We supply surface-preparation equipment to shipyards and tank builders, whose crews blast weld seams by hand from scaffolding.
We need a remote-driven crawler that climbs the steel, blast-cleans the seams and collects its own grit.

1. Supply 100 a year. The maker has a general machine shop with welding, sheet-metal work and assembly, and buys castings, forgings, mouldings, extrusions, springs, coatings and electronics.
2. It holds and drives on steel walls at any heading, and overhead, with 20 kg of hoses and tether hanging from it. It stays put if the power fails.
3. It works on flat plate, and inside and outside tanks down to 10 m diameter. It crosses weld caps 3 mm high.
4. It travels at 12 m/min or more between seams.
5. It cleans a band at least 160 mm wide in one pass.
6. It connects to our blast pot (7 bar, hose 13 mm bore and 27 mm outside, claw couplings) and our extractor (45 l/s at 200 mbar, 2 inch hose). Spent steel grit is picked up whichever way the crawler heads.
7. The blast stops if the operator lets go, a stop button is pressed, the blasting end leaves the steel or the extractor fails.
8. Supply is 48 V DC, 960 W.
9. It is at most 1,100 mm long, 600 mm wide and 650 mm high, and weighs at most 80 kg without hoses.
10. A fall line with a 13 mm shackle pin attaches at the tail. Its catch pulls with 4.7 kN in line with the crawler.
11. It can be freed from the steel under control, without power, using hand tools and a hoist.
12. The nozzle and other fast-wearing parts change on site with hand tools.

## Design

**What the wall asks**

I plan for 70 kg plus 20 kg of hoses: 90 × 9.81 = 883 N down the wall. This weight acts about 0.18 m off the steel and tries to peel the crawler off with 883 × 0.18 = 159 N·m. A 3 mm weld cap under both drive wheels adds a push of its own. The surrounding air is full of steel grit.

**Staying on, steering and following a tank**

1. *Permanent magnets hold it.* Electromagnets let go when the power fails. Suction for the same 4.8 kN at 0.5 bar needs 0.096 m², a pad about 310 mm square that must seal across weld caps. I use twelve N45 blocks of 75 × 50 × 12 mm on 12 mm steel yokes. Four under each side plate pull about 1.55 kN, and two on each side of the tail about 0.85 kN. These pulls are estimates, to be tested.

2. *Two driven wheels, a tail castor and a floating blast head.* With a rigid frame standing on the drive wheels and castor, the nose wheels, 483 mm ahead of the axle, would miss a 10 m tank by 483 × 811 / 10,000 = 39 mm. The head therefore pivots on the frame. The 39 mm takes 5.7° at the 391 mm arm, and the pivot allows 7° each way. Omni wheels let the nose swing sideways when the two drives steer.

3. *The tail magnets keep the castor down.* They give 1.7 kN × 0.24 m = 408 N·m, or an estimated 335 N·m inside a 10 m tank. Against that stand 159 N·m of weight and about 107 N·m from a seam. Reversing at rated torque gives 2 × 140 = 280 N·m, so the controller limits the reverse torque of both wheels together to that. Overhead, the hoses hanging from the tail take 20 × 9.81 × 0.36 = 71 N·m more, and 280 + 71 = 351 N·m would peel it off in such a tank; when its tilt sensor shows that the crawler is overhead, the controller lowers the limit to 200 N·m, which still covers the seam.

4. *Springs and small magnets hold the nose.* Two springs of 69 N pull 148 mm below the pivot: 2 × 69 × 148 / 391 = 52 N at the nose. Magnets add about 350 N. Overhead, the head's weight takes off about 116 N.

**Climbing over seams**

5. *350 mm wheels.* The tyres press with about 3.25 kN. A 3 mm step asks 3,250 × tan 10.6° = 610 N; a 200 mm wheel would need 814 N. The wheels are cast aluminium with rubber tyres vulcanised on.

6. *Drives.* Each wheel needs 883 × 0.175 / 2 = 77 N·m to climb, and 53 more on the seam: 130 N·m. With rolling losses, and a margin on the seam, I allow 92 and 180. The 200:1 right-angle reducer is rated 140 N·m, with a 280 peak. The 400 W servo gives 1.27 × 200 × 0.7 = 178 N·m, so the reducer sets the limit. A spring-applied brake of 1.3 N·m holds 260 N·m at the wheel.

7. *The wheel has its own bearings.* Two 32008 taper rollers stand in an aluminium hub. Taken between roller centres, the outer one carries 1.63 × 72.5 / 27 = 4.4 kN. Driving across a wall adds 0.44 × 175 / 27 = 2.9 kN, still far below its rating of about 50 kN. The reducer hangs on the steel spindle, and four pins in polyurethane bushes take its torque. Misalignment therefore puts little load on its bearings.

8. *Frame.* Two 12 mm aluminium plates stand 270 mm apart, joined by bars, a tie and the castor plate. The plates serve either side.

**Blasting a wide band without losing grit**

9. *One swinging nozzle.* Five fixed 4 mm nozzles would blow 5 × 20 = 100 l/s into an extractor that draws 45. A linear slide would need a seal along its whole stroke. The nozzle swings ±20° at 255 mm from the wall: 2 × 255 × tan 20° is just over 185 mm. A 100 W servo and 30:1 worm reducer give 5.5 N·m rated; the hose takes about 1. The shaft runs in two sealed 6001 bearings outside the chamber.

10. *A lined chamber with a sprung brush skirt.* The chamber is welded from 304 sheet, mostly 2 mm, behind 4 mm rubber. The skirt drops 12 mm and rises 6 to follow curves and wear.

11. *Suction where the grit lands.* Spread over the 202 × 142 mm opening, 45 l/s makes only 1.6 m/s, too slow to lift grit. Ten holes round the skirt, 12 mm at their mouths, two 16 mm risers and four notches total 1,821 mm², which gives about 25 m/s. One of these groups lies at the low side on any heading.

12. *A short DN 25 elbow leads to the hose.* It keeps the nose compact, but its 30 mm bore runs at 64 m/s. It is faced with carbide, and one set screw holds it for replacement.

**Power and stopping the blast**

13. Two wheel servos, the sweep servo and the 24 V converter total 2 × 400 + 100 + 60 = 960 W.

14. The operator's trigger has its own pole, followed by two relays in series. Two suction switches and a door switch drop these relays. Losing current closes the valve at the pot. Stop buttons also cut the 48 V and the drive torque, and close the brakes.

15. Wheel-servo leads stay inside the frame. Seven head leads cross the pivot in a loop and unplug at the electronics case. The blast hose locks onto a coupling clamped to the frame, and a free whip hose runs on to the nozzle.

**How 100 a year are made**

- Plates, sheet parts and flat liners are laser-cut, then folded or drilled in jigs. They need no form tools.
- Hubs, spindles, pins and the suction socket are turned.
- Wheels are sand cast with stock on rim and hub. The hollow manifold is investment cast.
- Covers are vacuum formed in 3 mm ABS with 1.6° draft, then routed.
- Tyres, boot and pick-up are moulded rubber.
- Motors, reducers, bearings, magnets, omni wheels, castor, nozzle, hose fittings and switches are bought.

**Order of assembly**

1. Build the hubs, bolt them to the side plates and fit the gearmotors.
2. Join the sides with bars, tie and castor plate; add the electronics case.
3. Weld and line the chamber; fit sweep drive, pick-up, manifold, side plates, omni wheels, nose magnets and skirt.
4. Plug in and pin the head to the frame; hook on its springs.
5. Screw in the jacks, lower each main and tail magnet into its grid on a screw, then hang the packs.
6. Fit wheels, hose clamp, rear cover, handle, nose cover and hood.

For service, the hood comes off by four screws. The nozzle holder then lifts out after two set screws are loosened.

**Check against the brief**

1. Volume: met; the processes suit 100 a year.
2. Holding: to be tested. Climbing nose up, the weight shifts 159 / 0.328 = 485 N from the tyres to the castor. That needs friction of 883 / 2,765 = 0.32, and nearly 0.6 with both wheels on a seam. If gritty steel gives less, the main packs must pull harder. In a power failure the magnets stay on and the brakes hold 260 N·m a wheel against the 77 needed, so only this grip stays open.
3. Tanks: the pivot meets 10 m on smooth plate. Inside, the tyres' 2 mm sink and a seam under the castor add 2 × 811 / 328 + 3 × 483 / 328 = 9.4 mm. The 48.5 mm then takes 7.1°, just past the stop, so the stop slots must be longer. Magnet gaps must be reset for the tank; inside one of 10 m the tail packs would otherwise keep only about 1.4 mm. Seams of 3 mm clear the packs on flat plate, where the grip is still to be tested, but are missed on the smallest tanks, where the packs can touch and must then ride up their ramps. There the packs must hang higher, the tail's on shorter spacers; the height, and the grip and safe reverse torque then left, must be worked out and tested. Backing up a wall over a seam may need more than 140 N·m a wheel; to be tested. The seam must then be taken aslant, one wheel at a time: 180 + 92 = 272 of the 280 N·m allowed to both together in reverse. That is too close to rely on, and higher packs allow less, so this crossing must also be tried on the smallest tank.
4. Speed: met; 15 rpm gives about 16 m/min.
5. Band: the jet covers 185 mm; how well it cleans at the edges is to be tested.
6. Hoses: both connections fit. Grit recovery is to be tested; I estimate 119 of the 200 mbar is used.
7. Blast stop: provided for every listed case; to be tested.
8. Supply: met by calculation. Steady climbing takes 2 × 77 × 1.57 = 242 W at the wheels. Short peaks could draw 70 A for a second, so the controller holds the whole draw to 960 / 48 = 20 A, which slows the crawler on seams. Sweep and converter leave 800 W for the wheel servos, and 800 × 0.7 × 0.85 = 476 W reaches the wheels. At 2 × 180 N·m that gives 1.32 rad/s, about 14 m/min.
9. Size: met, about 973 × 540 × 548 mm. Mass: met on paper. The design figure is 70 kg, and the parts add up to about 68 kg; it must be weighed.
10. Fall line: met by calculation. The lug sees 4,700 / (28 × 10) = 17 MPa against a yield of about 275, and its bore is 16 mm. The three M6 screws on its side carry 4,700 × 211 / 270 / 3 = 1.2 kN each, about 61 MPa in shear; even soft A2-50 stainless yields only at about 120.
11. Removal: four M12 jack screws lift the crawler off, leaving about 200 N of pull for the hoist; to be tested.
12. Wear parts: met for nozzle, elbow and brush skirt, which come off as units. Missed for the chamber liners and the pick-up, which are bonded, so replacing them is workshop work. Screws must hold them instead, sealed where they pass through the sheet. Where these can sit clear of the grit ducts and the side plates, and still press the pick-up's joints airtight, must be worked out.

Three margins are thin. The castor may see 2.8 kN against a 300 kg rating. One omni wheel may see 570 N against 60 kg. That leaves 5% and 3% on estimated pulls, so neither is shown to hold, and a stronger castor and stronger omni wheels must be chosen. The elbow needs inspection at each nozzle change.

To the buyer: the model that follows doesn't yet include the higher packs, the longer stop slots, the stronger castor and omni wheels or the screwed-in rubber. All of them hold up release.

design.py (build123d, millimetres) builds the pieces and their assembly, and ends with product, the parts list, where each made piece names the folder of its shop programs. Its other words: bodies: what moves as one, the first standing still; joins: how the copies of a body hold; joints: a tree, each at 0 in the pose drawn; stops: copies that meet at the end of a range; couples: gears, screws, belts and cables; rolls: how it runs on the floor; springs: their two ends; cables: drawn only; order: each copy with the way it comes from, and how far; show: about six seconds of the product at work; along: threaded on before the wire is fixed; bends: pressed aside as the other moves; yearly: how many are made in a year; spec: the ratings, loads, sizes and flows of such a product; drives: what moves each axis; tools: tool points with their payload; unit: two parts of one bought reducer or screw. Part 1 of 5:

FILE: design.py
"""Magnetic blasting crawler: a two-wheeled drive unit, and a floating blast head on two omni wheels.

x runs across, y along with the nose at -y, z off the wall; the origin lies under the drive axle.
"""

import functools
import math
from collections import namedtuple

from build123d import *


def sin(degrees):
    return math.sin(math.radians(degrees))


def cos(degrees):
    return math.cos(math.radians(degrees))


def tan(degrees):
    return math.tan(math.radians(degrees))


# ---------------------------------------------------------------- sketches, holes and places

SIDES = (1, -1)  # right (+x), left
UP = (Align.CENTER, Align.CENTER, Align.MIN)
DOWN = (Align.CENTER, Align.CENTER, Align.MAX)
PITCH = {3: 0.5, 4: 0.7, 5: 0.8, 6: 1, 8: 1.25, 12: 1.75}  # ISO coarse threads
CLEAR = {3: 3.4, 4: 4.5, 5: 5.5, 6: 6.6, 8: 9, 12: 13}  # ISO 273 clearance holes
G1_8, G1_4, G1 = (9.73, 0.907), (13.16, 1.337), (33.25, 2.309)  # ISO 228 pipe threads: diameter, pitch
LEAD_IN = 0.5
EDGE_BREAK = 0.4  # on milled and laser-cut edges that a hand meets

Holes = namedtuple("Holes", "kind d depth points way blind pitch sunk")


def holes(kind, d, depth, points, way=(0, 0, -1), blind=False, pitch=None, sunk=0):
    """Like holes: "drill", "ream" or "tap", from each point along way; sunk says how many of their ends have a lead-in."""
    return Holes(kind, d, depth, [tuple(p) for p in points], tuple(way), blind, pitch or PITCH.get(d), sunk)


def through(kind, d, thickness, points, pitch=None):
    """Like holes through a plate that lies on z = 0; a reamed one has a lead-in at both faces."""
    return holes(kind, d, thickness, [(x, y, thickness) for x, y in points], pitch=pitch, sunk=2 * (kind == "ream"))


def lead_ins(group):
    """The middle of each countersunk end, and the way into it."""
    way = Vector(group.way)
    return [end for p in group.points for end in [(Vector(p), way), (Vector(p) + way * group.depth, -way)][:group.sunk]]


def drill(groups):
    """Cuts hole groups out of the part that is being built; a blind thread has three pitches of core hole under it."""
    for group in groups:
        with Locations(*[Plane(p, z_dir=group.way) for p in group.points]):
            Cylinder(group.d / 2, group.depth, align=UP, mode=Mode.SUBTRACT)
            if group.kind == "tap" and group.blind:
                Cylinder((group.d - group.pitch) / 2, group.depth + 3 * group.pitch, align=UP, mode=Mode.SUBTRACT)
        for point, way in lead_ins(group):
            with Locations(Plane(point, z_dir=way)):
                Cone(group.d / 2 + LEAD_IN, group.d / 2, LEAD_IN, align=UP, mode=Mode.SUBTRACT)


def ring(pcd, count, start=0, centre=(0, 0)):
    return [(centre[0] + pcd / 2 * cos(start + 360 * k / count), centre[1] + pcd / 2 * sin(start + 360 * k / count)) for k in range(count)]


def grid(across, along, centre=(0, 0)):
    return [(centre[0] + i * across / 2, centre[1] + j * along / 2) for i in SIDES for j in SIDES]


def both(half):
    """A symmetric outline from its +x half."""
    return [*half, *[(-c[0], *c[1:]) for c in reversed(half)]]


def outline(corners):
    """A polygon of (x, y) or (x, y, radius) corners."""
    points = [c[:2] for c in corners]
    turn = sum(a[0] * b[1] - b[0] * a[1] for a, b in zip(points, points[1:] + points[:1]))
    with BuildSketch() as sketch:
        Polygon(*points[:: 1 if turn > 0 else -1], align=None)
        for x, y, *radius in corners:
            if radius:
                fillet(sketch.vertices().sort_by_distance((x, y, 0))[0], radius[0])
    return sketch.sketch


def hexagon(across_flats):
    with BuildSketch() as sketch:
        RegularPolygon(across_flats / 2, 6, major_radius=False)
    return sketch.sketch


def broken(steps):
    """The (diameter, z) points of a turned profile; a third number breaks that corner by a chamfer."""
    points = []
    for k, (d, z, *edge) in enumerate(steps):
        if not edge:
            points.append((d, z))
            continue
        for other in (steps[k - 1], steps[(k + 1) % len(steps)]):
            share = edge[0] / math.hypot((other[0] - d) / 2, other[1] - z)
            points.append((d + (other[0] - d) * share, z + (other[1] - z) * share))
    return points


def turned(steps):
    """The half section of a turned piece, to be revolved about z."""
    return Plane.XZ * outline([(d / 2, z) for d, z in broken(steps)])


def on(side, x, y, z):
    """A place on the right or left of the robot whose z points outward and whose x points to the tail."""
    return Plane((side * x, y, z), x_dir=(0, 1, 0), z_dir=(side, 0, 0)).location


def facing(point, way):
    return Plane(tuple(point), z_dir=tuple(way)).location


def side_plate(side, x, thickness):
    """Where a plate drawn in (y, z) stands whose inner face lies x from the middle."""
    return Plane.YZ.offset(x if side > 0 else -x - thickness).location


FLIP = Rot(180, 0, 0)

# ---------------------------------------------------------------- main sizes

WHEEL_D, TYRE_W, TRACK = 350, 70, 468
AXLE = (0, WHEEL_D / 2)  # y, z
OMNI_D, OMNI_W, OMNI_X = 100, 40, 156
OMNI = (-483, OMNI_D / 2)
PIVOT, FLOAT = (-92, 235), 7  # the float's axis, and its swing each way: a tank of 10 m, the least that the crawler is for, takes 5.7
SLOPE, SLOPE_Z = 30, 436.5  # the nose cover's top, and its height over the axle
NOSE = Plane((0, 0, SLOPE_Z), x_dir=(1, 0, 0), z_dir=(0, -sin(SLOPE), cos(SLOPE)))  # y up the slope, z off it
NOZZLE_AT, NOZZLE_RAKE, SWEEP_RANGE = (-197, 221), 60, 20  # 255 to the wall, a band of 185
SWEEP = Plane((0, *NOZZLE_AT), x_dir=(1, 0, 0), z_dir=(0, -sin(NOZZLE_RAKE), cos(NOZZLE_RAKE)))  # y up the nozzle, z the sweep axis
# The blast hose ends on the frame, so that the whip hose hangs in a long free bow between there and the nozzle
BRACKET_AT, BRACKET_LEAN = (84, 399), 10
BRACKET = Plane((0, *BRACKET_AT), x_dir=(-1, 0, 0), z_dir=(0, cos(BRACKET_LEAN), -sin(BRACKET_LEAN)))  # z along the coupling toward the tail, y up the bracket
ALONG_Y = Rot(-90, 0, 0)  # turns a piece's z to y


def at(plane, x, y, z):
    return tuple(plane.from_local_coords((x, y, z)))


def seen(plane, y, z):
    """A point of a tilted plane as (y, z) of the robot."""
    return at(plane, 0, y, z)[1:]


# ---------------------------------------------------------------- frame

FRAME_X, FRAME_T = 135, 12
FRAME_OUT = FRAME_X + FRAME_T
FRAME_FOOT, FRAME_TOP, FRAME_SHOULDER, CASTOR_H = 62, 338, 333, 128
FRAME_OUTLINE = [(-68, FRAME_FOOT, 3), (88, FRAME_FOOT, 3), (88, 150, 20), (156, 150, 15), (172, CASTOR_H - 8, 10), (326, CASTOR_H - 4, 6), (326, 181, 8), (388, 181, 5), (388, 205, 5),
                 (326, 205, 8), (326, 246, 8), (194, 246, 12), (180, 274, 10), (160, 274, 10), (146, 246, 12), (84, 246, 12), (84, FRAME_SHOULDER, 8), (46, FRAME_SHOULDER, 3), (41, FRAME_TOP, 3),
                 (-30, FRAME_TOP, 10), (-112, 266, 10), (-112, 205, 20), (-96, 150, 20)]
FRAME_WINDOWS = [[(88, 168, 8), (172, 168, 8), (192, 148, 8), (308, 148, 8), (308, 206, 8), (256, 206, 8), (244, 230, 8), (166, 230, 8), (154, 206, 8), (88, 206, 8)],
                 [(-90, 266, 6), (-60, 240, 6), (-42, 246, 6), (-42, 288, 6), (0, 298, 6), (0, 324, 6), (-24, 324, 6)], [(36, 248, 6), (70, 248, 6), (70, 284, 6), (36, 306, 6)],
                 [(-38, 88, 6), (42, 88, 6), (42, 106, 6), (-38, 106, 6)]]
REDUCER_PILOT, HUB_LEAD_IN, REDUCER_PCD, HUB_PCD = 80, 0.8, 100, 116  # the lead-in is wider than the hub's O-ring, and on both faces: the plate serves either side
TORQUE_PINS, TORQUE_SEAT = ring(REDUCER_PCD, 4, 45), 15.8
BAR_W, BAR_H, JACK_BAR_H, BAR_PITCH, DOWEL_D, DOWEL_L = 40, 15, 20, 24, 6, 20
CASE_BAR_Z, CASE_BAR_Y, JACK_BAR_AT = 227.5, (122, 288), (-78, 160)
BARS = [(*JACK_BAR_AT, 90), *[(y, CASE_BAR_Z, 0) for y in CASE_BAR_Y]]  # y, z, turn
BAR_SCREWS = [(y + s * BAR_PITCH / 2 * cos(turn), z + s * BAR_PITCH / 2 * sin(turn)) for y, z, turn in BARS for s in SIDES]
TIE_AT, TIE_D = (56, 98), 16  # a rod between the plates' feet takes the 2 kN with which wheels and magnets spread them
CASTOR_Y, CASTOR_PLATE_W, CASTOR_PLATE_T, CASTOR_LEG_W, CASTOR_LEG_Y = 290, 96, 10, 22, 176
CASTOR_PLATE_SCREWS = [(y, CASTOR_H + CASTOR_PLATE_T / 2) for y in (186, 250, 314)]
FLOAT_PIN_D, FLOAT_PIN_SEAT, FLOAT_PIN_PCD = 16, 20, 30
STOP_AT, STOP_SLEEVE_D, STOP_SLEEVE_BORE = (-18, 268), 26, 15
FLOAT_PINS = [PIVOT, STOP_AT]  # two like pins a side: the tool swings on one, and the other ends the swing
FRAME_SPRING_AT, TOOL_SPRING_AT, SPRING_X, POST_PITCH = (-52, 90), (-246, 73), 157, 1
HANDLE_X, HANDLE_Y, FOOT_SCREW_Z = 149, 18, (292, 320)  # the screws go in from between the plates, where no wheel hides them
GUARD_REAR_Y, TAB_SCREW_Z = 368, 193
TAB_SCREWS = [(GUARD_REAR_Y + s * 10, TAB_SCREW_Z) for s in SIDES]
REAR_COVER_SCREW_Z = 262
REAR_SIDE_POST, REAR_TOP_POST = (170, REAR_COVER_SCREW_Z), (62, FRAME_SHOULDER)  # both lie clear of the tyre
CARRIER_SCREW_Y = range(-50, 75, 31)
BRACKET_T, BRACKET_SCREW_Y = 10, (-102, -86)  # on BRACKET
BRACKET_SCREWS = [seen(BRACKET, y, BRACKET_T / 2) for y in BRACKET_SCREW_Y]
FRAME_HOLES = [
    through("tap", 6, FRAME_T, ring(HUB_PCD, 8, 22.5, AXLE) + TAB_SCREWS),
    through("drill", TORQUE_SEAT, FRAME_T, [(AXLE[0] + y, AXLE[1] + z) for y, z in TORQUE_PINS]),
    through("drill", CLEAR[6], FRAME_T, CASTOR_PLATE_SCREWS + BRACKET_SCREWS),
    through("drill", CLEAR[8], FRAME_T, [*BAR_SCREWS, TIE_AT, *[(HANDLE_Y, z) for z in FOOT_SCREW_Z]]),
    through("ream", DOWEL_D, FRAME_T, [bar[:2] for bar in BARS]),
    through("ream", FLOAT_PIN_SEAT, FRAME_T, FLOAT_PINS),
    through("tap", 4, FRAME_T, [p for pin in FLOAT_PINS for p in ring(FLOAT_PIN_PCD, 2, 90, pin)]),
    through("tap", 8, FRAME_T, [FRAME_SPRING_AT], pitch=POST_PITCH),
    through("tap", 5, FRAME_T, [REAR_SIDE_POST]),
    holes("tap", 5, 10, [(*REAR_TOP_POST, FRAME_T / 2)], (0, -1, 0), blind=True),
    holes("tap", 6, 17, [(y, FRAME_FOOT, FRAME_T / 2) for y in CARRIER_SCREW_Y], (0, 1, 0), blind=True),
]


def make_frame_plate():
    with BuildPart() as plate:
        extrude(outline(FRAME_OUTLINE), FRAME_T)
        for window in FRAME_WINDOWS:
            extrude(outline(window), FRAME_T, mode=Mode.SUBTRACT)
        with Locations(AXLE):
            Cylinder(REDUCER_PILOT / 2, FRAME_T, align=UP, mode=Mode.SUBTRACT)  # H7, for the hub
        chamfer(plate.edges(Select.LAST).filter_by(GeomType.CIRCLE), HUB_LEAD_IN)
        drill(FRAME_HOLES)
    return plate.part


DAMPER_X, BAR_WINDOW_D, BAR_WINDOW_X = 100, 24, range(-75, 76, 30)
BAR_END_HOLES = [
    *[holes("tap", 8, 20, [(s * FRAME_X, j * BAR_PITCH / 2, 0) for j in SIDES], (-s, 0, 0), blind=True) for s in SIDES],
    *[holes("ream", DOWEL_D, DOWEL_L / 2 + 1.5, [(s * FRAME_X, 0, 0)], (-s, 0, 0), blind=True, sunk=1) for s in SIDES],
]
BAR_HOLES = [*BAR_END_HOLES, holes("tap", 4, BAR_H, [(s * DAMPER_X, 0, BAR_H / 2) for s in SIDES]), holes("drill", BAR_WINDOW_D, BAR_H, [(x, 0, BAR_H / 2) for x in BAR_WINDOW_X])]


def make_cross_bar():
    with BuildPart() as bar:
        Box(2 * FRAME_X, BAR_W, BAR_H)
        drill(BAR_HOLES)
    return bar.part


# Four jack screws take the crawler off the steel, and let it down on it, without power and with the hood off
# The front pair goes first: the frame rears on its castor, and the float's stop peels the nose magnets off while the tail packs hold. After the rear pair, under 200 N of pull are left
JACK_D, JACK_SEAT, JACK_SEAT_L, JACK_NUT_L, JACK_FLANGE_D, JACK_FLANGE_T = 12, 16, 12, 10, 20, 6
FRONT_JACK_X, REAR_JACKS, JACK_WAY = 28, [(s * 112, 57) for s in SIDES], 15
JACK_BAR_HOLES = [
    *BAR_END_HOLES,
    holes("drill", BAR_WINDOW_D, JACK_BAR_H, [(s * x, 0, JACK_BAR_H / 2) for s in SIDES for x in (60, 92)]),
    holes("drill", JACK_WAY, BAR_W, [(s * FRONT_JACK_X, -BAR_W / 2, 0) for s in SIDES], (0, 1, 0)),
    holes("ream", JACK_SEAT, JACK_SEAT_L, [(s * FRONT_JACK_X, -BAR_W / 2, 0) for s in SIDES], (0, 1, 0), blind=True, sunk=1),
]
JACK_NUT_PROFILE = [(0, -JACK_FLANGE_T), (JACK_FLANGE_D, -JACK_FLANGE_T), (JACK_FLANGE_D, 0), (JACK_SEAT + 0.05, 0), (JACK_SEAT + 0.05, JACK_NUT_L, 0.5), (0, JACK_NUT_L)]
JACK_NUT_HOLES = [holes("tap", JACK_D, JACK_NUT_L + JACK_FLANGE_T, [(0, 0, JACK_NUT_L)])]


def make_jack_bar():
    with BuildPart() as bar:
        Box(2 * FRAME_X, BAR_W, JACK_BAR_H)
        drill(JACK_BAR_HOLES)
        with Locations(*[Plane((s * FRONT_JACK_X, JACK_SEAT_L - BAR_W / 2, 0), z_dir=(0, 1, 0)) for s in SIDES]):
            Cone(JACK_SEAT / 2, 0, 0.3 * JACK_SEAT, align=UP, mode=Mode.SUBTRACT)  # the drill's point
    return bar.part


def make_jack_nut():
    """Pressed in from below, so that the load bears on its flange."""
    with BuildPart() as nut:
        revolve(turned(JACK_NUT_PROFILE), Axis.Z)
        drill(JACK_NUT_HOLES)
    return nut.part


TIE_HOLES = [holes("tap", 8, 20, [(0, 0, s * FRAME_X)], (0, 0, -s), blind=True) for s in SIDES]


def make_frame_tie():
    with BuildPart() as tie:
        Cylinder(TIE_D / 2, 2 * FRAME_X)
        drill(TIE_HOLES)
    return tie.part


CASTOR_BOLTS = grid(80, 60)  # top plate of a 100 mm castor
# Two lugs stand out of the tail in the line of their pull: one takes the fall line's shackle, the other the support grips of hoses and tether
EYES, EYE_LUG_R, EYE_SEAT, EYE_BORE = [(s * 76, 72) for s in SIDES], 24, 20, 16
TAIL_STUD_X, TAIL_Y, TAIL_STUD_PITCH = 124, 240, 70  # the tail's magnet packs hang here
TAIL_STUDS = grid(2 * TAIL_STUD_X, TAIL_STUD_PITCH, (0, TAIL_Y))
CASTOR_PLATE_HOLES = [
    through("tap", 8, CASTOR_PLATE_T, CASTOR_BOLTS),
    through("drill", CLEAR[8], CASTOR_PLATE_T, [(x, y - CASTOR_Y) for x, y in TAIL_STUDS]),
    through("ream", JACK_SEAT, CASTOR_PLATE_T, REAR_JACKS),
    through("ream", EYE_SEAT, CASTOR_PLATE_T, EYES),
    *[holes("tap", 6, 15, [(s * FRAME_X, y - CASTOR_Y, CASTOR_PLATE_T / 2) for y, _ in CASTOR_PLATE_SCREWS], (-s, 0, 0), blind=True) for s in SIDES],
]


def make_castor_plate():
    with BuildPart() as plate:
        with BuildSketch() as plan:
            tip, root, inner = CASTOR_LEG_Y - CASTOR_Y, -CASTOR_PLATE_W / 2, FRAME_X - CASTOR_LEG_W
            eye_x, eye_y = EYES[0]
            add(outline(both([(eye_x, -root), (eye_x, eye_y), (FRAME_X, eye_y, 16), (FRAME_X, tip, 3), (inner, tip, 3), (inner, root, 10)])))
            with Locations(*[(x, y - EYE_LUG_R) for x, y in EYES]):
                SlotOverall(4 * EYE_LUG_R, 2 * EYE_LUG_R, rotation=90)
            fillet([plan.vertices().sort_by_distance((s * x, y, 0))[0] for s in SIDES for x, y in ((eye_x - EYE_LUG_R, -root), (eye_x + EYE_LUG_R, eye_y))], 6)
            with Locations(*[(s * 86, -4) for s in SIDES]):
                RectangleRounded(44, 48, 8, mode=Mode.SUBTRACT)
        extrude(amount=CASTOR_PLATE_T)
        drill(CASTOR_PLATE_HOLES)
    return plate.part


EYE_FLANGE_D, EYE_FLANGE_T = 28, 2
EYE_PROFILE = [(EYE_BORE, -CASTOR_PLATE_T, 0.6), (EYE_SEAT + 0.06, -CASTOR_PLATE_T, 0.6), (EYE_SEAT + 0.06, 0), (EYE_FLANGE_D, 0), (EYE_FLANGE_D, EYE_FLANGE_T, 0.5), (EYE_BORE, EYE_FLANGE_T, 1.5)]


def make_safety_eye():
    """A stainless lining, pressed into its lug."""
    with BuildPart() as eye:
        revolve(turned(EYE_PROFILE), Axis.Z)
    return eye.part


BRACKET_STRIP, CLAMP_W, CLAMP_H, CLAMP_SLIT, CLAMP_SCREW_X, HOSE_SLEEVE_D = (-108, -80), 62, 25, 1, 25, 38  # the coupling's clamp
BRACKET_HOLES = [
    *[holes("tap", 6, 15, [(s * FRAME_X, y, BRACKET_T / 2) for y in BRACKET_SCREW_Y], (-s, 0, 0), blind=True) for s in SIDES],
    holes("tap", 5, 12, [(s * CLAMP_SCREW_X, -CLAMP_SLIT / 2, BRACKET_T / 2) for s in SIDES], (0, -1, 0), blind=True),
]
CLAMP_HOLES = [holes("drill", CLEAR[5], CLAMP_H - CLAMP_SLIT / 2, [(s * CLAMP_SCREW_X, CLAMP_H, BRACKET_T / 2) for s in SIDES], (0, -1, 0))]


def make_hose_bracket():
    low, high = BRACKET_STRIP
    with BuildPart() as bracket:
        with BuildSketch():
            add(outline(both([(FRAME_X, low), (FRAME_X, high), (CLAMP_W / 2, high, 15), (CLAMP_W / 2, -CLAMP_SLIT / 2)])))
            Circle(HOSE_SLEEVE_D / 2, mode=Mode.SUBTRACT)
            with Locations((0, high + 24)):
                RectangleRounded(32, 46, 8, mode=Mode.SUBTRACT)
        extrude(amount=BRACKET_T)
        drill(BRACKET_HOLES)
    return bracket.part


def make_hose_clamp():
    with BuildPart() as clamp:
        with BuildSketch():
            add(outline(both([(CLAMP_W / 2, CLAMP_SLIT / 2), (CLAMP_W / 2, CLAMP_H, 1.5)])))
            Circle(HOSE_SLEEVE_D / 2, mode=Mode.SUBTRACT)
        extrude(amount=BRACKET_T)
        drill(CLAMP_HOLES)
    return clamp.part


# ---------------------------------------------------------------- wheel hub: z runs outward from the frame plate

TAPER_BORE, TAPER_OD, TAPER_W, TAPER_CUP = 40, 68, 19, 14.5  # 32008
SEAL_D, SEAL_OD, SEAL_W = 50, 72, 8
HUB_PILOT_L, HUB_FLANGE_D, HUB_FLANGE_T, HUB_D, HUB_L = 8, 132, 10, 84, 62
INNER_CUP_Z, OUTER_CUP_Z, HUB_WEB_D = 24, 32, 61
O_RING_BORE, O_RING_CORD, O_RING_Z = 76, 2, -4
O_RING_GROOVE = (76.8, O_RING_Z - 1.35, O_RING_Z + 1.35)  # root, from, to
HUB_PILOT, CUP_SEAT = REDUCER_PILOT - 0.02, TAPER_OD - 0.03  # h7, N7
HUB_PROFILE = [(CUP_SEAT, -HUB_PILOT_L, 0.8), (HUB_PILOT, -HUB_PILOT_L, 0.8), (HUB_PILOT, 0), (HUB_FLANGE_D, 0, 0.5), (HUB_FLANGE_D, HUB_FLANGE_T, 1), (HUB_D, HUB_FLANGE_T, 2),
               (HUB_D, HUB_L, 1), (SEAL_OD, HUB_L, 0.5), (SEAL_OD, HUB_L - SEAL_W - 0.5), (CUP_SEAT, HUB_L - SEAL_W - 0.5, 0.5), (CUP_SEAT, OUTER_CUP_Z), (HUB_WEB_D, OUTER_CUP_Z),
               (HUB_WEB_D, INNER_CUP_Z), (CUP_SEAT, INNER_CUP_Z)]
HUB_HOLES = [through("drill", CLEAR[6], HUB_FLANGE_T, ring(HUB_PCD, 8, 22.5))]


def groove(root, z0, z1, outer):
    return turned([(root, z0), (outer, z0), (outer, z1), (root, z1)])


def make_hub_housing():
    with BuildPart() as housing:
        revolve(turned(HUB_PROFILE), Axis.Z)
        revolve(groove(*O_RING_GROOVE, HUB_D), Axis.Z, mode=Mode.SUBTRACT)
        drill(HUB_HOLES)
    return housing.part


WHEEL_SEAT_X, WHEEL_PILOT, WHEEL_PCD = 225, 40, 58
SPINDLE_FACE = WHEEL_SEAT_X - FRAME_OUT
SPINDLE_END, SPINDLE_FLANGE_D, SPINDLE_FLANGE_T, SPINDLE_PILOT_L = -8, 76, 11, 10
SPINDLE_SHOULDER, SPINDLE_SEAT = OUTER_CUP_Z + TAPER_W, TAPER_BORE + 0.015  # k6
SPINDLE_RELIEF = (37.6, 5.5, 8.5)
SPINDLE_THREAD = (TAPER_BORE, 1.5, SPINDLE_END, SPINDLE_RELIEF[1])  # M40 x 1.5 for a KM8 nut, which is set from the open end with a socket
TAB_SLOT_W, TAB_SLOT_R, TAB_SLOT_END = 7, 17.25, 9  # for the tongue of an MB8 washer
DRIVE_SHAFT_D, DRIVE_KEY, DRIVE_KEY_H, DRIVE_KEY_DEPTH, SPINDLE_BORE_END, SPINDLE_HOLLOW = 25, 8, 7, 3.3, 55, 35  # DIN 6885 keyway
SPINDLE_PROFILE = [(DRIVE_SHAFT_D, SPINDLE_END, 0.8), (TAPER_BORE, SPINDLE_END, 1.2), (TAPER_BORE, SPINDLE_RELIEF[1] + 0.5), (SPINDLE_SEAT, SPINDLE_RELIEF[2] - 0.5), (SPINDLE_SEAT, SPINDLE_SHOULDER),
                   (SEAL_D - 3, SPINDLE_SHOULDER), (SEAL_D, SPINDLE_SHOULDER + 3.5), (SEAL_D, SPINDLE_FACE - SPINDLE_FLANGE_T, 1.5),
                   (SPINDLE_FLANGE_D, SPINDLE_FACE - SPINDLE_FLANGE_T, 0.5), (SPINDLE_FLANGE_D, SPINDLE_FACE, 0.5), (WHEEL_PILOT - 0.03, SPINDLE_FACE),
                   (WHEEL_PILOT - 0.03, SPINDLE_FACE + SPINDLE_PILOT_L, 1), (SPINDLE_HOLLOW, SPINDLE_FACE + SPINDLE_PILOT_L, 0.5), (SPINDLE_HOLLOW, SPINDLE_BORE_END), (DRIVE_SHAFT_D, SPINDLE_BORE_END)]
SPINDLE_HOLES = [holes("tap", 8, SPINDLE_FLANGE_T, [(x, y, SPINDLE_FACE) for x, y in ring(WHEEL_PCD, 6)])]


def make_spindle():
    with BuildPart() as spindle:
        revolve(turned(SPINDLE_PROFILE), Axis.Z)
        revolve(groove(*SPINDLE_RELIEF, SEAL_D), Axis.Z, mode=Mode.SUBTRACT)
        with Locations((0, 0, SPINDLE_END)):
            Box(DRIVE_SHAFT_D / 2 + DRIVE_KEY_DEPTH, DRIVE_KEY, SPINDLE_BORE_END - SPINDLE_END, align=(Align.MIN, Align.CENTER, Align.MIN), mode=Mode.SUBTRACT)
        with BuildSketch(Plane.YZ.offset(-TAB_SLOT_R)):
            with Locations((0, SPINDLE_END)):
                SlotOverall(2 * (TAB_SLOT_END - SPINDLE_END), TAB_SLOT_W, rotation=90)
        extrude(amount=-TAB_SLOT_W, mode=Mode.SUBTRACT)
        drill(SPINDLE_HOLES)
    return spindle.part


# The reducer hangs on the spindle by its shaft, which an end screw draws in up to its collar, and stands clear of the plate.
# Four pins in polyurethane bushes take its torque, 700 N each at the rating, and give to what is out of line; a foam seal shuts the gap
REDUCER_GAP, REDUCER_FLANGE, REDUCER_SEAL_T = 3.5, 90, 5
TORQUE_BUSH, TORQUE_PIN_D, TORQUE_PIN_AF, TORQUE_PIN_HEAD, TORQUE_PIN_L = (9.5, 16, 11.5), 9.7, 12, 2.5, 14.5  # the bush: bore, diameter, length
TORQUE_PIN_PROFILE = [(0, 0), (14, 0), (14, TORQUE_PIN_HEAD), (TORQUE_PIN_D, TORQUE_PIN_HEAD), (TORQUE_PIN_D, TORQUE_PIN_L, 0.8), (0, TORQUE_PIN_L)]
TORQUE_PIN_HOLES = [holes("tap", 6, TORQUE_PIN_L, [(0, 0, TORQUE_PIN_L)])]
SHAFT_WASHER = (CLEAR[8], SPINDLE_HOLLOW - 2, 5)


def make_torque_pin():
    with BuildPart() as pin:
        revolve(turned(TORQUE_PIN_PROFILE), Axis.Z)
        extrude(hexagon(TORQUE_PIN_AF), TORQUE_PIN_L, mode=Mode.INTERSECT)
        drill(TORQUE_PIN_HOLES)
    return pin.part


def make_torque_bush():
    bore, d, length = TORQUE_BUSH
    with BuildPart() as bush:
        revolve(groove(bore, 0, length, d), Axis.Z)
    return bush.part


def make_reducer_seal():
    with BuildPart() as seal:
        with BuildSketch():
            RectangleRounded(REDUCER_FLANGE + 6, REDUCER_FLANGE + 6, 10)
            Circle(REDUCER_PILOT / 2, mode=Mode.SUBTRACT)
            with Locations(*TORQUE_PINS):
                Circle(7, mode=Mode.SUBTRACT)
        extrude(amount=REDUCER_SEAL_T)
    return seal.part


def make_shaft_washer():
    bore, d, thickness = SHAFT_WASHER
    with BuildPart() as washer:
        revolve(groove(bore, 0, thickness, d), Axis.Z)
    return washer.part


# ---------------------------------------------------------------- drive wheel: z runs outward from the spindle's flange

RIM_D, RIM_W, RIM_LIP, RIM_WALL, WEB_T = 316, 72, 6.5, 8, 14
INNER_LIP, INNER_WALL = 5, 6.5
RIM_IN = TRACK / 2 - RIM_W / 2 - WHEEL_SEAT_X
RIM_OUT = RIM_IN + RIM_W
WINDOW_OUTER_R, WINDOW_INNER_R, WINDOW_W, BRANCH_W, WINDOW_R = 132, 53, 102, 11, 30
CAP_PCD = 92
WHEEL_PROFILE = [(WHEEL_PILOT, 0, 0.8), (RIM_D - 2 * INNER_WALL, 0, 3), (RIM_D - 2 * INNER_LIP, RIM_IN, EDGE_BREAK), (RIM_D, RIM_IN, EDGE_BREAK), (RIM_D, RIM_OUT, EDGE_BREAK),
                 (RIM_D - 2 * RIM_LIP, RIM_OUT, EDGE_BREAK), (RIM_D - 2 * RIM_WALL, WEB_T, 3), (WHEEL_PILOT, WEB_T)]
WHEEL_HOLES = [through("drill", CLEAR[8], WEB_T, ring(WHEEL_PCD, 6)), holes("tap", 3, 8, [(x, y, WEB_T) for x, y in ring(CAP_PCD, 4, 45)], blind=True)]


def wheel_windows():
    """Four wide windows between the spokes, and a small one in each spoke's fork."""
    with BuildSketch() as windows:
        with PolarLocations(WINDOW_INNER_R, 4):
            RectangleRounded(RIM_D / 2, WINDOW_W, WINDOW_R, align=(Align.MIN, Align.CENTER))
        with PolarLocations((WINDOW_W / 2 + BRANCH_W) / cos(45), 4, 45):
            Polygon((0, 0), (60, -60), (60, 60), align=None)
        Circle(WINDOW_OUTER_R, mode=Mode.INTERSECT)
        fillet([v for v in windows.vertices() if sum(abs(c) > WINDOW_W / 2 - 1 for c in (v.X, v.Y)) == 2 and math.hypot(v.X, v.Y) > WINDOW_OUTER_R - 1], 6)
        fillet([v for v in windows.vertices() if abs(abs(v.X) - abs(v.Y)) < 0.01], 6)
    return windows.sketch


def make_wheel():
    with BuildPart() as wheel:
        revolve(turned(WHEEL_PROFILE), Axis.Z)
        extrude(wheel_windows(), WEB_T, mode=Mode.SUBTRACT)
        drill(WHEEL_HOLES)
    return wheel.part


# The tyre is of 80 Shore A, vulcanised onto its wheel, and sinks 2 mm under the magnets' pull
TREADS, TREAD_SWEEP, TREAD_TIP_R, TREAD_ROOT_W, TREAD_ROOT_R, TYRE_CROWN, CENTRE_GROOVE = 30, 42, 30, 1.5, 167, 3.5, 1.2
TREAD_DRAFT, TREAD_CUT = 25, 9  # the grooves' flanks lean to leave the mould


def tread_groove():
    """One chevron with a round tip, on a plane square to x."""
    half = TYRE_W / 2 + 3
    with BuildSketch(Plane.YZ.offset(TREAD_ROOT_R + TREAD_CUT)) as chevron:
        with BuildLine():
            FilletPolyline((-3, -half), (TREAD_SWEEP, 0), (-3, half), radius=TREAD_TIP_R)
            offset(amount=TREAD_ROOT_W / 2 + TREAD_CUT * tan(TREAD_DRAFT))
        make_face()
    return chevron.sketch


@functools.cache
def make_tyre():
    r, half = WHEEL_D / 2, TYRE_W / 2
    with BuildPart() as tyre:
        with BuildSketch(Plane.XZ) as section:
            with BuildLine():
                Polyline((r - TYRE_CROWN, -half), (RIM_D / 2, -half), (RIM_D / 2, half), (r - TYRE_CROWN, half))
                ThreePointArc((r - TYRE_CROWN, half), (r, 0), (r - TYRE_CROWN, -half))
            make_face()
            with Locations((r, 0)):
                Rectangle(2 * CENTRE_GROOVE, CENTRE_GROOVE, mode=Mode.SUBTRACT)
        revolve(axis=Axis.Z)
        cutter = extrude(tread_groove(), -TREAD_CUT, taper=TREAD_DRAFT, mode=Mode.PRIVATE)
        with PolarLocations(0, TREADS, -5):
            add(cutter, mode=Mode.SUBTRACT)
    return tyre.part


CAP_D, CAP_H, CAP_FLANGE_D, CAP_FLANGE_T, CAP_FACE_D, CAP_WALL = 84, 28, 100, 3, 76, 3
CAP_PROFILE = [(CAP_D - 2 * CAP_WALL, 0, 0.5), (CAP_FLANGE_D, 0), (CAP_FLANGE_D, CAP_FLANGE_T, 0.5), (CAP_D, CAP_FLANGE_T), (CAP_D, CAP_H - 5, 1.5), (CAP_FACE_D, CAP_H - 5),
               (CAP_FACE_D, CAP_H, 2), (0, CAP_H), (0, CAP_H - CAP_WALL), (CAP_FACE_D - 2 * CAP_WALL, CAP_H - CAP_WALL), (CAP_FACE_D - 2 * CAP_WALL, CAP_H - 8), (CAP_D - 2 * CAP_WALL, CAP_H - 8)]
CAP_HOLES = [through("drill", CLEAR[3], CAP_FLANGE_T, ring(CAP_PCD, 4, 45))]


def make_hub_cap():
    with BuildPart() as cap:
        revolve(turned(CAP_PROFILE), Axis.Z)
        drill(CAP_HOLES)
    return cap.part


# ---------------------------------------------------------------- magnets

# In a pack the poles of the blocks alternate; its gap is set between cover and steel, with the tyres unloaded
Pack = namedtuple("Pack", "x y gap l w blocks turn screw_y")  # the yoke's middle, across and along; the blocks' places and turn; the cover's screws
MAGNET, MAGNET_SKIN, YOKE_T = (50, 75, 12), 1, 12  # the yoke carries 1.7 T
MAIN = Pack(135, 12, 12, 114, 164, grid(55, 85), 0, 56)
TAIL = Pack(136, TAIL_Y, 10, 84, 114, [(0, s * 30) for s in SIDES], 90, 35)
YOKE_Z = MAGNET_SKIN + MAGNET[2]  # over the cover's sole, as are the heights below
SKIN_H = YOKE_Z + YOKE_T
GRID_T, GRID_PLAY = 4, 0.4
RAMP_ANGLE, RAMP_H = 30, YOKE_Z - GRID_T  # both ends of the cover rise to the grid, and ride over a seam
RAMP_RUN = RAMP_H / tan(RAMP_ANGLE)
STUDS, STUD_L, YOKE_EAR_W = grid(84, 146, (0, 3)), 55, 18  # their nuts set the gap, to suit the tank's curve
TAIL_SHIM = (9, 16, 2)  # lies under the castor plate; for the inside of a tank under 20 m it goes under the nut instead, which lifts the pack
TAIL_SPACER, TAIL_STUD_L = (10, 16, CASTOR_H - TAIL_SHIM[2] - TAIL.gap - SKIN_H), 125
CARRIER_X, CARRIER_L, CARRIER_W, CARRIER_T = 120, 146, 176, 10
CARRIER_Z = FRAME_FOOT - CARRIER_T
CARRIER_WINDOWS = [(-28, 17, 66, 84), (50, 3, 24, 104)]  # x, y, across, along
CARRIER_HOLES = [through("drill", CLEAR[8], CARRIER_T, [(MAIN.x - CARRIER_X + x, y) for x, y in STUDS]), through("drill", CLEAR[6], CARRIER_T, [(FRAME_X + FRAME_T / 2 - CARRIER_X, y) for y in CARRIER_SCREW_Y])]


def yoke_holes(pack, studs):
    return [
        through("tap", 8, YOKE_T, studs),
        through("tap", 6, YOKE_T, pack.blocks),  # for the screw on which each block is let down into the grid
        *[holes("tap", 4, 9, [(s * pack.l / 2, j * pack.screw_y, YOKE_T / 2) for j in SIDES], (-s, 0, 0), blind=True) for s in SIDES],
    ]


def skin_half(pack):
    return pack.l / 2 + MAGNET_SKIN + 0.05


def skin_holes(pack):
    return [holes("drill", CLEAR[4], MAGNET_SKIN, [(s * skin_half(pack), j * pack.screw_y, SKIN_H - YOKE_T / 2) for j in SIDES], (-s, 0, 0)) for s in SIDES]


MAIN_YOKE_HOLES = yoke_holes(MAIN, [(x, y - MAIN.y) for x, y in STUDS])
TAIL_YOKE_HOLES = yoke_holes(TAIL, [(TAIL_STUD_X - TAIL.x, s * TAIL_STUD_PITCH / 2) for s in SIDES])


def make_magnet_carrier():
    with BuildPart() as carrier:
        with BuildSketch():
            RectangleRounded(CARRIER_L, CARRIER_W, 12)
            for x, y, across, along in CARRIER_WINDOWS:
                with Locations((x, y)):
                    RectangleRounded(across, along, 10, mode=Mode.SUBTRACT)
        extrude(amount=CARRIER_T)
        drill(CARRIER_HOLES)
    return carrier.part


def make_main_yoke():
    with BuildPart() as yoke:
        with BuildSketch():
            RectangleRounded(MAIN.l, MAIN.w, 3)
            with Locations(*[(x, y - MAIN.y - YOKE_EAR_W / 2) for x, y in STUDS if y < 0]):
                RectangleRounded(YOKE_EAR_W, 2 * YOKE_EAR_W, 6, align=(Align.CENTER, Align.MIN))
        extrude(amount=YOKE_T)
        drill(MAIN_YOKE_HOLES)
    return yoke.part


def make_tail_yoke():
    with BuildPart() as yoke:
        with BuildSketch():
            RectangleRounded(TAIL.l, TAIL.w, 3)
        extrude(amount=YOKE_T)
        drill(TAIL_YOKE_HOLES)
    return yoke.part


def make_tail_spacer():
    bore, d, length = TAIL_SPACER
    with BuildPart() as spacer:
        revolve(groove(bore, 0, length, d), Axis.Z)
    return spacer.part


def pack_grid(pack):
    with BuildPart() as spacer:
        with BuildSketch():
            RectangleRounded(pack.l, pack.w + 2 * RAMP_RUN, 2)
            with Locations(*pack.blocks):
                Rectangle(MAGNET[0] + GRID_PLAY, MAGNET[1] + GRID_PLAY, rotation=pack.turn, mode=Mode.SUBTRACT)
        extrude(amount=GRID_T)
    return spacer.part


def make_magnet_grid():
    return pack_grid(MAIN)


def make_tail_magnet_grid():
    return pack_grid(TAIL)


CORNER_GAP = 0.4


def folded_tray(length, width, height, t):
    """A sheet with four flanges folded up at a radius of one thickness; the corners are relieved, and close to CORNER_GAP."""
    with BuildPart() as tray:
        for span, run, plane in ((length, width, Plane.XZ), (width, length, Plane.YZ)):
            with BuildSketch(plane):
                add(outline(both([(span / 2, 0, 2 * t), (span / 2, height), (span / 2 - t, height), (span / 2 - t, t, t)])))
            extrude(amount=run / 2 - 2.5 * t, both=True)
            with BuildSketch(plane):
                with Locations(*[(s * (span - t) / 2, 2 * t) for s in SIDES]):
                    Rectangle(t, height - 2 * t, align=(Align.CENTER, Align.MIN))
            extrude(amount=run / 2 - t - CORNER_GAP, both=True)
    return tray.part


RAMP_BEND = 2 * MAGNET_SKIN * tan(RAMP_ANGLE / 2)  # from the ramp's foot to each end of its bend
RAMP_L = (RAMP_H - MAGNET_SKIN * cos(RAMP_ANGLE)) / sin(RAMP_ANGLE)
SKIN_BREAK = 0.25  # the covers are wiped by hand, so the cut edges of ramps and walls are broken


def skin_wall(pack):
    """A side wall above its bend, in (y, z)."""
    foot = pack.w / 2
    return both([(foot + 2 * MAGNET_SKIN / tan(RAMP_ANGLE), 2 * MAGNET_SKIN), (foot + RAMP_RUN, RAMP_H), (foot + RAMP_RUN, YOKE_Z), (foot, SKIN_H, 3)])


def pack_cover(pack):
    t, half, foot = MAGNET_SKIN, skin_half(pack), pack.w / 2
    y, z = foot + RAMP_L * cos(RAMP_ANGLE), RAMP_L * sin(RAMP_ANGLE)
    sole = outline(both([(foot, 0, 2 * t), (y, z), (y - t * sin(RAMP_ANGLE), RAMP_H), (foot - RAMP_BEND / 2, t, t)]))
    with BuildPart() as wall:
        extrude(Plane.YZ * outline(skin_wall(pack)), t)
        chamfer(wall.edges().filter_by(Plane.YZ).filter_by_position(Axis.Z, 3 * t, SKIN_H + t), SKIN_BREAK)
    with BuildPart() as cover:
        extrude(Plane.YZ * sole, half - 2 * t, both=True)
        chamfer([edge for edge in cover.edges().filter_by(Axis.X) if abs(edge.center().Y) > y - t], SKIN_BREAK)
        extrude(Plane.XZ * outline(both([(half, 0, 2 * t), (half, 3 * t), (half - t, 3 * t), (half - t, t, t)])), foot - 2 * t, both=True)
        with Locations((half - t, 0, 0), (-half, 0, 0)):
            add(wall.part)
        drill(skin_holes(pack))
    return cover.part


def make_main_magnet_cover():
    return pack_cover(MAIN)


def make_tail_magnet_cover():
    return pack_cover(TAIL)


NOSE_MAGNET_X, NOSE_MAGNET_Y, NOSE_GAP = 68.5, -483, 8
NOSE_MAGNET, NOSE_MAGNET_PITCH = (38, 20, 20), 56  # a block is bonded in each end of the cover; they hold the head alone, and one omni wheel can carry all their pull
NOSE_YOKE_L, NOSE_YOKE_W, NOSE_YOKE_T, NOSE_SPACER_L = 63, 88, 10, 13
NOSE_YOKE_Z = NOSE_GAP + MAGNET_SKIN + NOSE_MAGNET[2]
NOSE_SKIN = (42, 80, NOSE_YOKE_Z - NOSE_GAP - 0.3, MAGNET_SKIN)
NOSE_YOKE_SCREWS = [(i * 26, y) for y in (-24, 30) for i in SIDES]
NOSE_YOKE_HOLES = [through("drill", CLEAR[5], NOSE_YOKE_T, NOSE_YOKE_SCREWS), through("tap", 4, NOSE_YOKE_T, [(0, s * NOSE_MAGNET_PITCH / 2) for s in SIDES])]  # a screw lets each block down


def make_nose_yoke():
    with BuildPart() as yoke:
        with BuildSketch():
            RectangleRounded(NOSE_YOKE_L, NOSE_YOKE_W, 3)
        extrude(amount=NOSE_YOKE_T)
        drill(NOSE_YOKE_HOLES)
    return yoke.part


def make_nose_magnet_cover():
    with BuildPart() as cover:
        add(folded_tray(*NOSE_SKIN))
    return cover.part


# ---------------------------------------------------------------- handle and guard

TUBE_D, TUBE_WALL, TUBE_BEND_R = 25, 1.5, 50
FOOT_COLLAR = 2  # the handle's feet stand on the frame by a collar
HANDLE_Z, GUARD_X, GUARD_Z, GUARD_LOW_Z, COPE = 535, 250, 376, 221, 6
HANDLE_PATH = both([(HANDLE_X, HANDLE_Y, FRAME_TOP + FOOT_COLLAR), (HANDLE_X, HANDLE_Y, HANDLE_Z)])

GUARD_PATH = both([(HANDLE_X + COPE, HANDLE_Y, GUARD_Z), (GUARD_X, HANDLE_Y, GUARD_Z), (GUARD_X, GUARD_REAR_Y, GUARD_Z), (GUARD_X, GUARD_REAR_Y, GUARD_LOW_Z)])
GUARD_COPES = [holes("drill", TUBE_D, 2 * TUBE_D, [(s * HANDLE_X, HANDLE_Y, GUARD_Z + TUBE_D) for s in SIDES])]


def bent_tube(corners):
    with BuildPart() as tube:
        with BuildLine() as path:
            FilletPolyline(*corners, radius=TUBE_BEND_R)
        with BuildSketch(Plane(corners[0], z_dir=Vector(corners[1]) - Vector(corners[0]))):
            Circle(TUBE_D / 2)
            Circle(TUBE_D / 2 - TUBE_WALL, mode=Mode.SUBTRACT)
        sweep(path=path.wire())
    return tube.part


def make_handle():
    with BuildPart() as handle:
        add(bent_tube(HANDLE_PATH))
    return handle.part


def make_guard():
    with BuildPart() as guard:
        add(bent_tube(GUARD_PATH))
        drill(GUARD_COPES)
    return guard.part


FOOT_L, FOOT_SPIGOT_L, FOOT_SPIGOT_D, FOOT_FLAT = 56, 15, TUBE_D - 2 * TUBE_WALL - 0.4, HANDLE_X - FRAME_OUT
FOOT_PROFILE = [(0, -FOOT_L), (TUBE_D, -FOOT_L, 1), (TUBE_D, FOOT_COLLAR), (FOOT_SPIGOT_D, FOOT_COLLAR), (FOOT_SPIGOT_D, FOOT_SPIGOT_L, 1), (0, FOOT_SPIGOT_L)]
FOOT_HOLES = [holes("tap", 8, TUBE_D / 2 + FOOT_FLAT, [(-FOOT_FLAT, 0, z - FRAME_TOP) for z in FOOT_SCREW_Z], (1, 0, 0))]


def make_handle_foot():
    with BuildPart() as foot:
        revolve(turned(FOOT_PROFILE), Axis.Z)
        with Locations((-FOOT_FLAT, 0, 0)):
            Box(TUBE_D, TUBE_D, FOOT_L, align=(Align.MAX, Align.CENTER, Align.MAX), mode=Mode.SUBTRACT)
        drill(FOOT_HOLES)
    return foot.part


TAB_W, TAB_T = 38, 5
TAB_HOLES = [through("drill", CLEAR[6], TAB_T, TAB_SCREWS)]


def make_guard_tab():
    with BuildPart() as tab:
        with BuildSketch():
            with Locations((GUARD_REAR_Y, TAB_SCREW_Z - 10)):
                RectangleRounded(TAB_W, GUARD_LOW_Z - TAB_SCREW_Z + 8, 4, align=(Align.CENTER, Align.MIN))
            with Locations((GUARD_REAR_Y, GUARD_LOW_Z)):
                Circle(TUBE_D / 2 + 0.05, mode=Mode.SUBTRACT)
        extrude(amount=TAB_T)
        drill(TAB_HOLES)
    return tab.part


# ---------------------------------------------------------------- electronics case

CASE_L, CASE_W, CASE_H, CASE_WALL, CASE_R, DAMPER_H = 236, 220, 70, 3, 3, 15
CASE_RIM_T, CASE_RIM_W = 6, 12
CASE_AT = (0, sum(CASE_BAR_Y) / 2, CASE_BAR_Z + BAR_H / 2 + DAMPER_H)
CASE = Plane(CASE_AT)
GASKET_T, LID_T, LID_EDGE = 3, 3, 6.5
LID_SPACER = (4.3, 7, 2)  # bore, diameter, height: the lid is screwed down on these, and squeezes the foam by a third
BONDED_SEAL = (4.5, 7, 1)
LID_SCREWS = grid(CASE_L - 2 * LID_EDGE, CASE_W - 2 * LID_EDGE) + [(s * (CASE_L / 2 - LID_EDGE), 12) for s in SIDES] + [(36, s * (CASE_W / 2 - LID_EDGE)) for s in SIDES]
DAMPERS = grid(2 * DAMPER_X, CASE_BAR_Y[1] - CASE_BAR_Y[0])
Unit = namedtuple("Unit", "w l h places")  # a bought module, with a tab at each end of l that goes over a stud in the floor
WHEEL_DRIVER = Unit(54, 80, 34, [(34, -45), (-34, -45)])
SWEEP_DRIVER = Unit(32, 64, 24, [(89, -36)])
CONVERTER = Unit(32, 64, 20, [(-89, -36)])
CONTACTOR = Unit(38, 58, 42, [(70, 68)])
FUSE_BLOCK = Unit(28, 58, 24, [(34, 64)])
RESISTOR = Unit(25, 40, 12, [(-32, 64)])  # SOT-227; the case is its heat sink
UNITS = [WHEEL_DRIVER, SWEEP_DRIVER, CONVERTER, CONTACTOR, FUSE_BLOCK, RESISTOR]
UNIT_TAB, UNIT_TAB_T = 10, 3
UNIT_STUDS = [(x, y + s * (unit.l - UNIT_TAB) / 2) for unit in UNITS for x, y in unit.places for s in SIDES]
BOARD_L, BOARD_W, BOARD_T, BOARD_Y, BOARD_POST_H = 146, 76, 1.6, -38, 40
BOARD_SCREWS = grid(BOARD_L - 10, BOARD_W - 10)
BOARD_PLUGS = {"supply": (-64, 2), "stop button": (-46, 30), "tether": (0, 30), "contactor": (50, 30), "sweep driver": (64, 2), "right driver": (48, -30), "left driver": (-24, -30),
               "front limit": (-6, -30), "rear limit": (-42, -30), "left suction": (-56, -30), "precharge": (28, 30), "door": (9, -30), "right suction": (24, -30)}  # keyed upright headers
SERVO_X, PLUG_X = 42, 14  # the wheel servos lie under the case, with a plug each side of their middle
FLOOR_GLANDS = [(s * SERVO_X + k * PLUG_X, 22) for s in SIDES for k in SIDES]  # right power, right encoder, left power, left encoder
HEAD_SOCKETS = [(x, -CASE_W / 2, 22) for x in (88, 62, -12, -37, -62, 37, 12)]  # the head unplugs here: sweep power, sweep encoder, two limit switches, two suction switches, door switch
TETHER_AT, STOP_BUTTON_AT, BREAKER_AT = (0, CASE_W / 2, 36), (-66, CASE_W / 2, 40), (-33, CASE_W / 2, 42)
BOARD_STUDS = [(x, y + BOARD_Y) for x, y in BOARD_SCREWS]
CASE_STUDS, CASE_STUD_L, GLAND_HOLE = UNIT_STUDS + BOARD_STUDS, 10, 16.2  # flush-head studs, clinched in, leave the floor tight
CASE_HOLES = [
    holes("drill", 3, CASE_WALL, [(x, y, 0) for x, y in CASE_STUDS], (0, 0, 1)),
    holes("drill", CLEAR[4], CASE_WALL, [(x, y, 0) for x, y in DAMPERS], (0, 0, 1)),
    holes("drill", GLAND_HOLE, CASE_WALL, [(x, y, 0) for x, y in FLOOR_GLANDS], (0, 0, 1)),
    holes("drill", GLAND_HOLE, CASE_WALL, HEAD_SOCKETS, (0, 1, 0)),
    holes("drill", 24.2, CASE_WALL, [TETHER_AT], (0, -1, 0)),
    holes("drill", 22.3, CASE_WALL, [STOP_BUTTON_AT], (0, -1, 0)),  # IEC 60947 22 mm panel hole
    holes("drill", 12.2, CASE_WALL, [BREAKER_AT], (0, -1, 0)),
]
CASE_TRAY = (CASE_L, CASE_W, CASE_H - CASE_RIM_T, CASE_WALL)  # its corners are welded shut with the rim
CASE_RIM_HOLES = [through("tap", 4, CASE_RIM_T, LID_SCREWS)]


def make_electronics_case():
    with BuildPart() as case:
        add(folded_tray(*CASE_TRAY))
        drill(CASE_HOLES)
    return case.part


def case_frame():
    with BuildSketch() as frame:
        RectangleRounded(CASE_L, CASE_W, CASE_R)
        RectangleRounded(CASE_L - 2 * CASE_RIM_W, CASE_W - 2 * CASE_RIM_W, CASE_R, mode=Mode.SUBTRACT)
    return frame.sketch


def make_case_rim():
    with BuildPart() as rim:
        extrude(case_frame(), CASE_RIM_T)
        drill(CASE_RIM_HOLES)
    return rim.part


def make_case_gasket():
    with BuildPart() as gasket:
        extrude(case_frame(), GASKET_T)
        drill([through("drill", LID_SPACER[1] + 0.2, GASKET_T, LID_SCREWS)])
    return gasket.part


def make_case_lid():
    with BuildPart() as lid:
        with BuildSketch():
            RectangleRounded(CASE_L, CASE_W, CASE_R)
        extrude(amount=LID_T)
        drill([through("drill", CLEAR[4], LID_T, LID_SCREWS)])
    return lid.part


def make_controller_board():
    with BuildPart() as board:
        Box(BOARD_L, BOARD_W, BOARD_T, align=UP)
        drill([through("drill", 3.2, BOARD_T, BOARD_SCREWS)])
    return board.part


# ---------------------------------------------------------------- blast chamber, welded from 304 sheet

SHEET_T, WALL_T, CHAMBER_X = 3, 2, 107  # the back, which carries the sweep; tray, sides and roof, which are lined
CHAMBER_IN = CHAMBER_X - WALL_T
TRAY_L, TRAY_W, TRAY_H, TRAY_Y, TRAY_TOP = 304, 190, 20, -298, 52
TRAY_OPENING = (2 * CHAMBER_IN - 8, 142, -313)  # across, along, y of its middle
BOSS_D, BOSS_SPIGOT_D, BOSS_SEAT, SKIRT_POST_X = 10, 8, 8.2, 138  # blind M5 bosses stand outward from the sheets, and are welded flush with their inner faces


def tray_opening():
    with BuildSketch() as opening:
        with Locations((0, TRAY_Y - TRAY_OPENING[2])):
            RectangleRounded(*TRAY_OPENING[:2], 3)
        with Locations(*[(s * SKIRT_POST_X, 0) for s in SIDES]):
            Circle(BOSS_SEAT / 2)
    return opening.sketch


def make_skirt_tray():
    with BuildPart() as tray:
        add(folded_tray(TRAY_L, TRAY_W, TRAY_H, WALL_T))
        extrude(tray_opening(), WALL_T, mode=Mode.SUBTRACT)
    return tray.part


FLOOR_T, FLOOR_Y = 5, (-513, -445)
FLOOR_WINDOW, FLOOR_WINDOW_Y = (56, 26), -473  # under the chute
FLOOR_HOLES = [through("tap", 5, FLOOR_T, [(s * NOSE_MAGNET_X + x, NOSE_MAGNET_Y + y) for s in SIDES for x, y in NOSE_YOKE_SCREWS])]


def make_chamber_floor():
    with BuildPart() as floor:
        with BuildSketch():
            add(outline(both([(CHAMBER_IN, FLOOR_Y[0], 6), (CHAMBER_IN, FLOOR_Y[1])])))
            with Locations((0, FLOOR_Y[0])):
                Circle(7)
            with Locations(*[(x, FLOOR_WINDOW_Y) for x in (-NOSE_MAGNET_X, 0, NOSE_MAGNET_X)]):
                RectangleRounded(*FLOOR_WINDOW, 5, mode=Mode.SUBTRACT)
        extrude(amount=FLOOR_T)
        drill(FLOOR_HOLES)
    return floor.part


FRONT_Y, FRONT_T, FRONT_TOP, PORT_Z = -490, 8, 148, 116
FRONT = Plane((0, FRONT_Y, 0), x_dir=(1, 0, 0), z_dir=(0, -1, 0))  # x, z of the robot, and forward
FRONT_SCREW, FRONT_DOWEL, FRONT_DOWEL_D, FRONT_DOWEL_L = (FRONT_Y - FRONT_T / 2, 92), (FRONT_Y - FRONT_T / 2, 78), 4, 16
MANIFOLD_SCREWS = [(s * x, z) for x, z in ((88, 78), (48, 141)) for s in SIDES]
PORT, PORT_LOW, FRONT_WINDOW, FRONT_WINDOW_Z = (170, 11), 105, (144, 24), 80  # the suction runs through the port at 24 m/s; the window under the chute saves weight
FRONT_HOLES = [
    through("tap", 5, FRONT_T, MANIFOLD_SCREWS),
    *[holes("tap", 5, 10, [(s * CHAMBER_X, FRONT_SCREW[1], FRONT_T / 2)], (-s, 0, 0), blind=True) for s in SIDES],
    *[holes("ream", FRONT_DOWEL_D, FRONT_DOWEL_L / 2 + 1.5, [(s * CHAMBER_X, FRONT_DOWEL[1], FRONT_T / 2)], (-s, 0, 0), blind=True, sunk=1) for s in SIDES],
]


def make_chamber_front():
    with BuildPart() as front:
        with BuildSketch():
            add(outline(both([(CHAMBER_X, TRAY_TOP + FLOOR_T), (CHAMBER_X, FRONT_TOP, 6)])))
            with Locations((0, PORT_LOW + PORT[1] / 2)):
                RectangleRounded(*PORT, 3, mode=Mode.SUBTRACT)
            with Locations((0, FRONT_WINDOW_Z)):
                SlotOverall(*FRONT_WINDOW, mode=Mode.SUBTRACT)
        extrude(amount=FRONT_T)
        drill(FRONT_HOLES)
    return front.part


# The chute rises from the skirt's opening to the port, and is the floor of the suction duct
CHUTE_Y, CHUTE_RISE, CHUTE_T = TRAY_OPENING[2] - TRAY_OPENING[1] / 2 - 1, 24, 1.5
CHUTE_L = (CHUTE_Y - FRONT_Y) / cos(CHUTE_RISE)
CHUTE = Plane((0, CHUTE_Y, TRAY_TOP), x_dir=(1, 0, 0), z_dir=(0, sin(CHUTE_RISE), cos(CHUTE_RISE)))


def make_chute():
    with BuildPart() as chute:
        Box(2 * CHAMBER_IN, CHUTE_L, CHUTE_T, align=(Align.CENTER, Align.MAX, Align.MIN))
    return chute.part


MOUTH_Y, BACK_Z, MOUTH_D, ROOF_Z = -38, -52, 70, -15  # the back's two outer faces on SWEEP, the roof's top on NOSE
BACK_FOOT = (TRAY_TOP - NOZZLE_AT[1] - BACK_Z * cos(NOZZLE_RAKE)) / sin(NOZZLE_RAKE)


def under_roof(y, depth):
    """The z on SWEEP at which this y lies so deep under the roof's top."""
    return (ROOF_Z - depth - NOSE.to_local_coords(Vector(at(SWEEP, 0, y, 0))).Z) / SWEEP.z_dir.dot(NOSE.z_dir)


MOUTH_END = under_roof(MOUTH_Y, WALL_T)
ROOF_Y = ((FRONT_Y + ROOF_Z * sin(SLOPE)) / cos(SLOPE), NOSE.to_local_coords(Vector(at(SWEEP, 0, MOUTH_Y, MOUTH_END))).Y + 1)
BOOT_SCREWS = grid(70, 70)
BLOCK_Z, BLOCK_T, BLOCK_SCREW_X = 46, 18, (-8, 30)
SUCTION_SWITCH_X = 76
BACK_HOLES = [
    holes("tap", 3, SHEET_T, [(x, MOUTH_Y, z) for x, z in BOOT_SCREWS], (0, -1, 0)),
    holes("drill", CLEAR[6], SHEET_T, [(x, MOUTH_Y, BLOCK_Z + BLOCK_T / 2) for x in BLOCK_SCREW_X], (0, -1, 0)),
    holes("drill", 10, SHEET_T, [(s * SUCTION_SWITCH_X, MOUTH_Y, 0) for s in SIDES], (0, -1, 0)),
]


def make_chamber_back():
    t = SHEET_T
    with BuildPart() as back:
        with BuildSketch(Plane.YZ):
            add(outline([(BACK_FOOT, BACK_Z), (MOUTH_Y, BACK_Z, 2 * t), (MOUTH_Y, MOUTH_END), (MOUTH_Y - t, MOUTH_END), (MOUTH_Y - t, BACK_Z + t, t), (BACK_FOOT, BACK_Z + t)]))
        extrude(amount=CHAMBER_IN, both=True)
        drill([holes("drill", MOUTH_D, t, [(0, MOUTH_Y, 0)], (0, -1, 0)), *BACK_HOLES])
    return back.part


DOOR_L, DOOR_Y, DOOR_T, DOOR_OPENING, DOOR_SCREW_Y = 196, (-553, -483), 6, (168, 46), -560
DOOR_MIDDLE = sum(DOOR_Y) / 2
DOOR_SEAL_T, DOOR_GAP = 3, 2
HINGE_Y, HINGE_H, KNUCKLE_X, KNUCKLE_W, KNUCKLE_R, LUG_W = -476, 8, 87, 9, 5, 8
NOSE_SCREWS = [(s * 93, y) for y in (-442, -373) for s in SIDES]
ROOF_HOLES = [through("drill", BOSS_SEAT, WALL_T, NOSE_SCREWS + [(0, DOOR_SCREW_Y)])]
